**Kick-off memo: hasp and staple for outdoor doors**

Shed, gate and locker builders ask us for a rust-free hasp and staple, so that a user's own padlock can hold a wooden door shut. Door and frame are flat and level with each other. We plan 200,000 sets a year.

**Use**
- It takes padlocks with shackles of 6 to 10 mm.
- When locked, no fixing may be open to a straight screwdriver.
- It opens with one finger and folds back at least 160°, clear of the opening.
- Installers work by eye. It must still close if the two halves are fitted 1.5 mm too near or too far apart.

**Loads, without lasting set**
- 500 N along the locked strap.
- 500 N straight off the frame on the staple.
- 500 N straight off the door through the open strap, because people will use it as a handle.

We claim no security grade.

**Size and mass**
- At most 140 mm long and 50 mm wide when closed.
- At most 170 g without screws, to suit the hanging card.

**Environment**
- Ten years of rain and frost inland, with no red rust and no upkeep. Coastal sites are excluded.

**Must fit**
- Our stock stainless wood screws: 4 mm, countersunk, 90°, DIN 7997.

**Cost**
- Aim for €1.50 a set at the factory gate, without screws or card.

**The shop**
We make builders' hardware on coil-fed presses and wire machines. There is no welding bay. Purchasing will open only one thickness of sheet coil for this product.

Please come back with a layout, the materials, a process for each piece, and a verdict on every target above. If a target can't be met, say so and give the figure.

The designer's answer:

## What the loads ask for

Three pulls of 500 N set the strength:

1. Along the closed strap, through the hinge and into the staple.
2. Straight up on the staple.
3. Straight off the door, with the strap standing square to it.

The third is the hardest, because it peels the hinge off the door. Plain 304 strip yields at 215 MPa, too little for that pull, so the coil is temper-rolled to at least 350 MPa.

## Hiding the screws within 140 mm

| Choice | Option | Result |
|---|---|---|
| Hinge leaf | Beyond the pin, in line with the strap | 123 + 41.5 = 164.5 mm long, with its screws in the open: out |
| | Folded under the strap | about 127 mm long, screws covered: chosen |
| Staple | Loop pressed up from its plate | For a 10 mm shackle it rises about 13 mm each side of a 10 mm opening: 36 mm of metal from 10 mm of sheet. It tears: out |
| | Round wire riveted into a plate | Needs no welding: chosen |
| Metal | Plated mild steel | The strap rubs on the staple and wears the plating through: out |
| | 316 stainless | Dearer, and coastal sites are excluded: out |
| | 304 stainless | Suits inland rain and the cost aim: chosen |

The strap is 39.5 mm wide. Its least cover over a screw seat is about 1 mm, where the edge notches pass the leaf's side screws.

## One sheet thickness for three pieces

Strap, leaf and staple plate share one coil. At 2 mm the sheet weighs about 125 g and the wire pieces 20 g.

| Sheet | Pull along strap, leaf neck | Pull square to door, leaf | Mass |
|---|---|---|---|
| 1.5 mm | 219 MPa | about 400 MPa | about 114 g |
| **2 mm** | **136 MPa** | **about 230 MPa** | **145 g** |
| 2.5 mm | lower | about 145 MPa | about 176 g |

In plain strip the 1.5 mm sheet fails even the straight pull, and temper-rolled to 350 MPa it still fails the square one. The 2.5 mm sheet breaks the mass limit. I take 2 mm, which narrowly misses the square pull in plain strip and holds it when temper-rolled.

## Keeping the pull close to the sheet

A curled knuckle sets the pin's axis above the middle of the sheet, and that offset bends the neck. With a 4 mm pin in a 4.3 mm bore the offset is 2.15 + 1 = 3.15 mm.

- Leaf neck, 19.2 × 2 mm: 500 × 3.15 / 12.8 + 500 / 38.4 = 136 MPa.
- The tight curl raises the stress at its inside face to about 170 MPa.
- A 6 mm pin would make the offset 4.15 mm and the neck stress 175 MPa, before the effect of the curl.

The leaf has one middle knuckle 19.2 mm long. The strap has two of 9.85 mm, so both sides of the hinge carry the pull on nearly equal widths. The knuckles have 0.6 mm of end play.

For the square pull, one screw sits on the centre line only 10 mm behind the pin. Across its seat the stress is 500 × 10 / (33 × 2² / 6) = 227 MPa. My estimate runs up to 270 MPa, depending on how firmly the wood holds the screws. Plain 304 would take a slight set from 500 × 215 / 270 = 400 N. The coil is therefore 304 temper-rolled to a yield of at least 350 MPa, which puts that point at 500 × 350 / 270 = 650 N. It springs back more, so the curls and coined seats need a die trial.

The pin has a head at each end, both seated on the strap, so it can't be drawn out. It turns with the strap inside the leaf's knuckle. If the knuckles bear evenly, 500 N bends it to 250 × (14.8 − 4.8) / 6.28 = 398 MPa, beyond plain 304's 215 MPa. A 6 mm pin would see about 118 MPa.

## A slot that forgives the installer

The staple is 6 mm wire with legs 25 mm apart, so it spans 31 mm. The slot is 36 × 8.5 mm and centred 90 mm from the pin. That leaves 2.5 mm at each end and 1.25 mm at each side. The shoulders at the staple's feet take 0.4 mm of each.

The strap comes to rest on the far edge of the staple plate, tilted about 2°. Above it the eye is 19 mm wide and 17.6 mm high, which leaves room to thread the bend of a 10 mm shackle.

The strap's tip narrows to a 24 mm tab, bent up 35°. Its edge stands about 5 mm off the frame, for a fingertip. A finger swings the strap both ways, so it needs no spring.

## Pieces for 200,000 sets

| Piece | Material | Process | What the process asks |
|---|---|---|---|
| Strap | Temper-rolled 304 strip, 2 mm | Progressive die: pierce, notch, bend tab, curl, part off | Rounded corners; curl ends 0.4 mm short of the sheet |
| Leaf | Temper-rolled 304 strip, 2 mm | Progressive die: pierce, coin seats, notch, curl, part off | Holes well clear of the curl; 0.6 mm land under each seat |
| Staple plate | Temper-rolled 304 strip, 2 mm | Progressive die: pierce, coin both faces, blank | Leg holes countersunk from below |
| Hinge pin | 304 wire, 4 mm | Cold headed; tail peened at assembly | Small radius under the head, no undercut |
| Staple | 304 wire, 6 mm | Bent on a wire former, then riveted | One bend radius, straight equal legs |

The volume suits dies, though their cost isn't worked out yet. All pieces are tumbled and passivated. The strap and staple plate are brushed, and the staple is polished.

**Bought parts:** eight stock 4 mm wood screws, four for each half. The seats are 5.2 mm holes, countersunk at 90° to 8 mm.

## Assembly

1. Grip the staple crown down in a split die that holds its legs in pitch. Lay the plate over the legs.
2. Upset both legs in one stroke, forming a shoulder above the plate and a flush rivet head below.
3. Nest the leaf's knuckle between the strap's knuckles.
4. Grease the pin against galling and push it through.
5. Peen its tail against the strap.
6. Try the slot over a staple, then pack both halves with the screws.

## Verdict on each target

| Target | Verdict |
|---|---|
| 140 × 50 mm | Met: about 127 mm long, 42.7 mm over the pin's heads |
| 170 g | Met: 145 g |
| Shackles of 6 to 10 mm | Met: eye 19 × 17.6 mm above the strap |
| No fixing open to a straight screwdriver | Met: all eight heads lie under the strap, and both pin ends are headed |
| Folds back 160° | Met: about 180°, where the tab meets the door |
| One-finger opening | To be tested: 5 mm gap under the tab |
| 1.5 mm fitting error | Met: at least 0.5 mm to spare either way |
| 500 N along the strap | Not met yet: the sheet holds by calculation, but the pin's bending depends on where the knuckles bear, and reaches about 400 MPa if they bear evenly. It needs stronger wire or a 6 mm pin, then a test |
| 500 N on the staple | Met: about 146 MPa in the plate, against 350 MPa; at most about 180 MPa inside the staple's bend, against 215 MPa; 12 MPa of shear in the rivet heads |
| 500 N square to the door | Not met yet: the leaf holds by calculation, with at most 270 MPa against a yield of 350 MPa, but this pull bends the pin just as the one along the strap does, and needs the same change and test |
| Stock 4 mm screws | Met: 8 mm seats at 90°, 5.2 mm holes |
| Ten years outdoors | To be tested |
| €1.50 | Not costed: metal, press time and dies must be priced before release; served by one coil thickness, 304 instead of 316, and no welding |
| One coil thickness, no welding | Met: all sheet is 2 mm, all wire riveted |

## Weak spots

- **A locked door pulled straight outward.** The strap tilts about 6°, meets the leaf's far edge and is bent over it, 90 − 41.5 = 48.5 mm short of the staple's middle. At 215 MPa it takes a set from about 215 × (39.5 × 2² / 6) / 48.5 = 117 N at the door; the temper-rolled coil only lifts that to about 117 × 350 / 215 = 190 N. This is a light hasp and isn't rated for a hard tug that way. That stays open: the buyer must say what pull a locked door has to take, and more than 190 N needs a ribbed strap or a longer leaf.
- **Unwelded knuckles.** A crowbar will uncurl them first. The staple's leg joints are the other weak place.
- **The screw behind the knuckle.** It may carry more than the full 500 N in the square pull, because the leaf pries against the door, so it needs sound wood. Its length and grip are still to be worked out.
- **Knuckles level with the door.** Only the pin's play relieves them, so they may mark soft paint.
- **Sideways wander.** Hinge play lets the slot move about 1.7 mm each way, more than its 1.25 mm side clearance. The staple's round wire leads it in.
- **Thin shackles.** With a 6 mm shackle the strap can lift 11.6 mm at the staple. The screws stay covered from above, but a short offset driver might get in from the side. A lower staple would cut the lift.

design.py (build123d, millimetres) builds the pieces and their assembly, and ends with product, the parts list, where each made piece names the folder of its shop programs. Its other words: bodies: what moves as one, the first standing still; joins: how the copies of a body hold; joints: a tree, each at 0 in the pose drawn; after: joints that move first; holds_by: the pair that keeps a setting, or hand, or load; loose: taken away before the rest moves; stops: copies that meet at the end of a range; order: each copy with the way it comes from, and how far; show: about six seconds of the product at work; stands: false if it is held, hung or bolted down; mounted: what a wall, door or bench holds; set: formed after fitting; carries: the load of its use; yearly: how many are made in a year; spec: the ratings, loads, sizes and flows of such a product.

FILE: design.py
"""Stainless safety hasp and staple: a slotted strap hinged to a leaf, and a wire staple on its own plate."""

from math import acos, atan2, degrees, hypot, radians, sqrt

from build123d import *


STEEL = "stainless steel 304"
STRIP = STEEL + ", temper-rolled to a yield of at least 350 MPa"  # plain strip would bend when the strap is used as a handle
SHEET = 2  # strap, leaf and staple plate
EDGE_R = 1  # smallest corner of a punch
SCREW_D, SINK_D = 5.2, 8  # 90 degree seats for 4 mm countersunk wood screws (DIN 7997)

# Hinge
PIN_D, PIN_PLAY = 4, 0.3  # a thin pin keeps the pull close to the sheet, which bends less
BORE_R = (PIN_D + PIN_PLAY) / 2
KNUCKLE_R = BORE_R + SHEET
CURL = 295  # degrees: each knuckle ends just short of its sheet
GAP_W, GAP_ROOT = 19.8, 4.5  # between the strap's knuckles
END_PLAY = 0.6
NECK_W = GAP_W - END_PLAY

# Strap; lengths run along the flat from the pin
STRAP_W = 39.5
NOTCH_AT, NOTCH_L, NOTCH_DEPTH, NOTCH_SLANT = 17.7, 10, 2.2, 1.3
SLOT_AT, SLOT_L, SLOT_W = 90, 36, 8.5  # passes a staple that is fitted 2 mm too near or too far
SCALLOP_X, SCALLOP_AT, SCALLOP_R = 26, 124, 14  # the two hollow corners of the tip
TAB_AT, TAB_R, TAB_ANGLE, TAB_L = 116, 3, 35, 5
K_FACTOR = 0.43  # place of the neutral layer in a bend
TAB_BEND_L = radians(TAB_ANGLE) * (TAB_R + K_FACTOR * SHEET)

# Leaf
LEAF_W, LEAF_FROM, LEAF_TO = 41, 7, 41.5
LEAF_MID = (LEAF_FROM + LEAF_TO) / 2
NECK_L, SHOULDER_W = 4.2, 32  # the neck widens as soon as it is past the strap's knuckles
SIDE_SCREWS_AT, SIDE_SCREWS_PITCH = 14.5, 25
MIDDLE_SCREWS_AT = (10, 33.5)  # the first holds the knuckle down against a pull off the door
LEAF_HOLES = [(way * SIDE_SCREWS_PITCH / 2, -SIDE_SCREWS_AT) for way in (-1, 1)] + [(0, -at) for at in MIDDLE_SCREWS_AT]

# Pin
HEAD_D, HEAD_H, HEAD_R, ROOT_R = 7, 1.6, 0.4, 0.2
GRIP = STRAP_W  # both heads seat on the strap; the leaf's knuckle keeps its end play between them
TAIL_D, TAIL_R = 6.5, 1.2  # solid second head, peened to a dome
SWELL_L, SWELL_TAPER = 3, 1  # peening swells the shank tight in the strap's last knuckle
LEAD_IN = 0.5  # chamfer on the pin and the staple's legs before riveting

# Staple and its plate
WIRE_D, LEG_PITCH, STAPLE_H = 6, 25, 28.5
FOOT_D, FOOT_H = 6.8, 2  # each leg flares to a shoulder on the plate
PLATE_W, PLATE_L, PLATE_R = 39, 45, 3.5
PLATE_HOLES = (22, 32)  # pitch across and along
LEG_HOLE_D, RIVET_D = 6.2, 8.4  # the legs fill their holes and end in flush 90 degree rivet heads
RIVET_H = (RIVET_D - LEG_HOLE_D) / 2
CROWN_Z = STAPLE_H - (WIRE_D + LEG_PITCH) / 2  # centre of the staple's bend

PLATE_AT = Vector(63.6, -92.6)
HEEL = (TAB_AT, BORE_R + SHEET + TAB_R)  # centre of the tab's bend, from the pin
DROOP = degrees(acos((TAB_R + SHEET - KNUCKLE_R) / hypot(*HEEL)) - atan2(*HEEL))


def tip_width(along):
    """The strap's width between the two scallops."""
    return 2 * (SCALLOP_X - sqrt(SCALLOP_R**2 - (SCALLOP_AT - along) ** 2))


def make_strap():
    """Origin on the pin's axis; the strap runs toward -y above it."""
    underside = Plane.XY.offset(BORE_R)

    def bent(share):
        """The underside's plane at a share of the tab's bend."""
        return Plane(Pos(0, -HEEL[0], HEEL[1]) * Rot(-share * TAB_ANGLE, 0, 0) * Pos(0, 0, -TAB_R - SHEET))

    with BuildPart() as strap:
        with BuildSketch(underside) as outline:
            Rectangle(STRAP_W, TAB_AT, align=(Align.CENTER, Align.MAX))
            with Locations((0, -SLOT_AT)):
                SlotOverall(SLOT_L, SLOT_W, rotation=90, mode=Mode.SUBTRACT)
            with Locations((-SCALLOP_X, -SCALLOP_AT), (SCALLOP_X, -SCALLOP_AT)):
                Circle(SCALLOP_R, mode=Mode.SUBTRACT)
            fillet(outline.vertices().group_by(Axis.Y)[1], EDGE_R)
            RectangleRounded(GAP_W, 2 * GAP_ROOT, EDGE_R, mode=Mode.SUBTRACT)
        extrude(amount=SHEET)

        # edge notches, where the die parts one strap from the next
        with BuildSketch(underside) as notches:
            with Locations((STRAP_W / 2, -NOTCH_AT)):
                floor = NOTCH_L / 2 - NOTCH_SLANT
                Polygon((0, NOTCH_L / 2), (-NOTCH_DEPTH, floor), (-NOTCH_DEPTH, -floor), (0, -NOTCH_L / 2), align=None)
            fillet(notches.vertices().group_by(Axis.X)[0], EDGE_R)
            mirror(about=Plane.YZ)
        extrude(amount=SHEET, mode=Mode.SUBTRACT)

        # two knuckles, curled under
        revolve(strap.faces().group_by(Axis.Y)[-1], Axis.X, -CURL)

        # finger tab: the scallops run on through the bend
        for share in (0, 0.25, 0.5, 0.75, 1):
            with BuildSketch(Plane(bent(share).location * Rot(90, 0, 0))):
                Rectangle(tip_width(TAB_AT + share * TAB_BEND_L), SHEET, align=(Align.CENTER, Align.MIN))
        loft()
        with BuildSketch(bent(1)) as tab:
            Rectangle(STRAP_W, TAB_L, align=(Align.CENTER, Align.MAX))
            with Locations((0, TAB_AT + TAB_BEND_L - SCALLOP_AT)), GridLocations(2 * SCALLOP_X, 0, 2, 1):
                Circle(SCALLOP_R, mode=Mode.SUBTRACT)
            fillet(tab.vertices().group_by(Axis.Y)[0], EDGE_R)
        extrude(amount=SHEET)
    return strap.part


def make_leaf():
    """Origin on the mounting face, under the pin."""
    with BuildPart() as leaf:
        with BuildSketch() as outline:
            with Locations((0, -LEAF_MID)):
                Rectangle(LEAF_W, LEAF_TO - LEAF_FROM)
            Polygon((0, 0), (0, -LEAF_FROM), (SHOULDER_W / 2, -LEAF_FROM), (NECK_W / 2, -NECK_L), (NECK_W / 2, 0), align=None)
            mirror(about=Plane.YZ)
            fillet(outline.vertices().filter_by_position(Axis.Y, -LEAF_TO, -NECK_L), EDGE_R)
        extrude(amount=SHEET)

        # middle knuckle, curled up
        revolve(leaf.faces().sort_by(Axis.Y)[-1], Axis((0, 0, KNUCKLE_R), (1, 0, 0)), CURL)

        with Locations((0, 0, SHEET)), Locations(*LEAF_HOLES):
            CounterSinkHole(SCREW_D / 2, SINK_D / 2, counter_sink_angle=90)
    return leaf.part


def make_pin(straight_tail=0):
    """Origin under the head, shank toward +z. With a straight tail of that length, it is the pin before riveting."""
    with BuildPart() as pin:
        with BuildSketch(Plane.XZ) as section:
            def corner(r, z):
                return section.vertices().sort_by_distance((r, z, 0))[0]

            with Locations((0, -HEAD_H)):
                Rectangle(HEAD_D / 2, HEAD_H, align=Align.MIN)
            Rectangle(PIN_D / 2, GRIP + straight_tail, align=Align.MIN)
            fillet([corner(HEAD_D / 2, -HEAD_H), corner(HEAD_D / 2, 0)], HEAD_R)
            fillet(corner(PIN_D / 2, 0), ROOT_R)
            if straight_tail:
                chamfer(corner(PIN_D / 2, GRIP + straight_tail), LEAD_IN)
            else:
                with Locations((0, GRIP)):
                    Rectangle(TAIL_D / 2, HEAD_H, align=Align.MIN)
                    Polygon((0, 0), (PIN_D / 2, -SWELL_L - SWELL_TAPER), (BORE_R, -SWELL_L), (BORE_R, 0), align=None)
                fillet(corner(TAIL_D / 2, GRIP + HEAD_H), TAIL_R)
                fillet(corner(TAIL_D / 2, GRIP), ROOT_R)
        revolve(axis=Axis.Z)
    return pin.part


def make_staple_plate():
    """Origin in the middle of the mounting face."""
    with BuildPart() as plate:
        with BuildSketch():
            RectangleRounded(PLATE_W, PLATE_L, PLATE_R)
        extrude(amount=SHEET)
        with Locations((0, 0, SHEET)), GridLocations(*PLATE_HOLES, 2, 2):
            CounterSinkHole(SCREW_D / 2, SINK_D / 2, counter_sink_angle=90)
        with Locations(Rot(0, 180, 0)), GridLocations(0, LEG_PITCH, 1, 2):
            CounterSinkHole(LEG_HOLE_D / 2, RIVET_D / 2, counter_sink_angle=90)
    return plate.part


def make_staple(straight_ends=0):
    """Origin as for its plate. The eye takes a padlock shackle of up to 14 mm.
    With straight ends that stand so far below the plate, it is the staple before riveting."""
    with BuildPart() as staple:
        with BuildSketch(Plane.YZ), Locations((LEG_PITCH / 2, -straight_ends)):
            Rectangle(WIRE_D / 2, CROWN_Z + straight_ends, align=Align.MIN)
            if not straight_ends:
                Polygon((0, 0), (RIVET_D / 2, 0), (LEG_HOLE_D / 2, RIVET_H), (LEG_HOLE_D / 2, SHEET),
                        (FOOT_D / 2, SHEET), (WIRE_D / 2, SHEET + FOOT_H), align=None)
        revolve(axis=Axis((0, LEG_PITCH / 2, 0), (0, 0, 1)))
        if straight_ends:
            chamfer(staple.edges().group_by(Axis.Z)[0], LEAD_IN)
        mirror(about=Plane.XZ)
        with BuildSketch(Plane.XY.offset(CROWN_Z)), Locations((0, LEG_PITCH / 2)):
            Circle(WIRE_D / 2)
        revolve(axis=Axis((0, 0, CROWN_Z), (1, 0, 0)), revolution_arc=180)
    return staple.part


if __name__ == "__main__":
    assembly = Compound(children=[
        Location() * make_leaf(),  # Leaf-1
        Location((0, 0, KNUCKLE_R), (DROOP, 0, 0)) * make_strap(),  # Strap-1
        Location((-GRIP / 2, 0, KNUCKLE_R), (0, 90, 0)) * make_pin(),  # Hinge pin-1
        Location(PLATE_AT) * make_staple_plate(),  # Staple plate-1
        Location(PLATE_AT) * make_staple(),  # Staple-1
    ])


def lying_on(edge):
    """The swing at which the strap lies on the top edge of a plate, that far from the pin."""
    return DROOP - 2 * degrees(atan2(BORE_R, edge))


TO_SLOT = Vector(0, -SLOT_AT) - PLATE_AT
SHUT, OPEN = lying_on(LEAF_TO), 270 + DROOP  # the strap meets the leaf; a flat door stops it sooner, at 0 and about 180
ON_STAPLE = lying_on(SLOT_AT + PLATE_L / 2)
RATED_PULL = 500

product = {
    "name": "Stainless safety hasp and staple",
    "yearly": 200000,
    "pieces": {
        "Leaf": {"folder": "leaf", "material": STRIP, "finish": "stainless steel"},
        "Strap": {"folder": "strap", "material": STRIP, "finish": "brushed stainless steel"},
        "Hinge pin": {"folder": "hinge_pin", "material": STEEL, "finish": "stainless steel", "set": True},
        "Staple plate": {"folder": "staple_plate", "material": STRIP, "finish": "brushed stainless steel"},
        "Staple": {"folder": "staple", "material": STEEL, "finish": "polished stainless steel", "set": True},
    },
    "bodies": {"leaf": ["Leaf-1"], "strap": ["Strap-1", "Hinge pin-1"], "staple": ["Staple plate-1", "Staple-1"]},
    "joins": [
        ["Hinge pin-1", "Strap-1", "stake"],  # the pin turns with the strap, in the leaf's knuckle
        ["Staple-1", "Staple plate-1", "stake"],  # each leg grips the plate between its shoulder and its rivet head
    ],
    "joints": [
        {"name": "swing", "type": "hinge", "on": "leaf", "moves": "strap", "at": [0, 0, KNUCKLE_R], "axis": [-1, 0, 0],
         "range": [SHUT, OPEN], "holds_by": "hand"},
        # nothing guides the staple or joins it to the leaf: the fitter sets it in line with the slot by hand
        {"name": "line up", "type": "slide", "on": "leaf", "moves": "staple", "at": PLATE_AT, "axis": TO_SLOT.normalized(),
         "range": [0, TO_SLOT.length], "loose": True, "after": {"swing": 90}},
    ],
    "stops": [{"joint": "swing", "at": at, "between": ["Strap-1", "Leaf-1"]} for at in (SHUT, OPEN)],
    "order": [
        {"put": ["Leaf-1"]},
        {"put": ["Strap-1"], "from": [0, 0, 1], "travel": 20},
        {"put": ["Hinge pin-1"], "from": [-1, 0, 0], "travel": 50},  # greased against galling, then riveted
        # riveted crown down in a split die, whose jaws hold the legs square and in pitch, and whose face sets the plate's height
        {"group": "staple", "steps": [{"put": ["Staple plate-1"]}, {"put": ["Staple-1"], "from": [0, 0, 1], "travel": 10}]},
        {"put": ["@staple"], "from": [0, 0, 1], "travel": 30},
    ],
    "show": [
        {"move": {"swing": 170}, "seconds": 1.5},
        {"move": {"line up": TO_SLOT.length}, "seconds": 1},
        {"move": {"swing": ON_STAPLE}, "seconds": 2},
        {"move": {"swing": 60}, "seconds": 0.8},
        {"move": {"swing": ON_STAPLE}, "seconds": 0.8},
    ],
    "stands": False,
    "mounted": ["Leaf-1", "Staple plate-1"],  # once fitted, by four wood screws each
    "carries": [
        {"on": ["Strap-1"], "newtons": RATED_PULL, "way": [0, -1, 0]},
        {"on": ["Hinge pin-1"], "newtons": RATED_PULL, "way": [0, 0, 1]},  # the strap stands square to the leaf
        {"on": ["Staple-1"], "newtons": RATED_PULL, "way": [0, 0, 1]},
    ],
    "spec": {"use": "outdoor", "grams": 145},
}
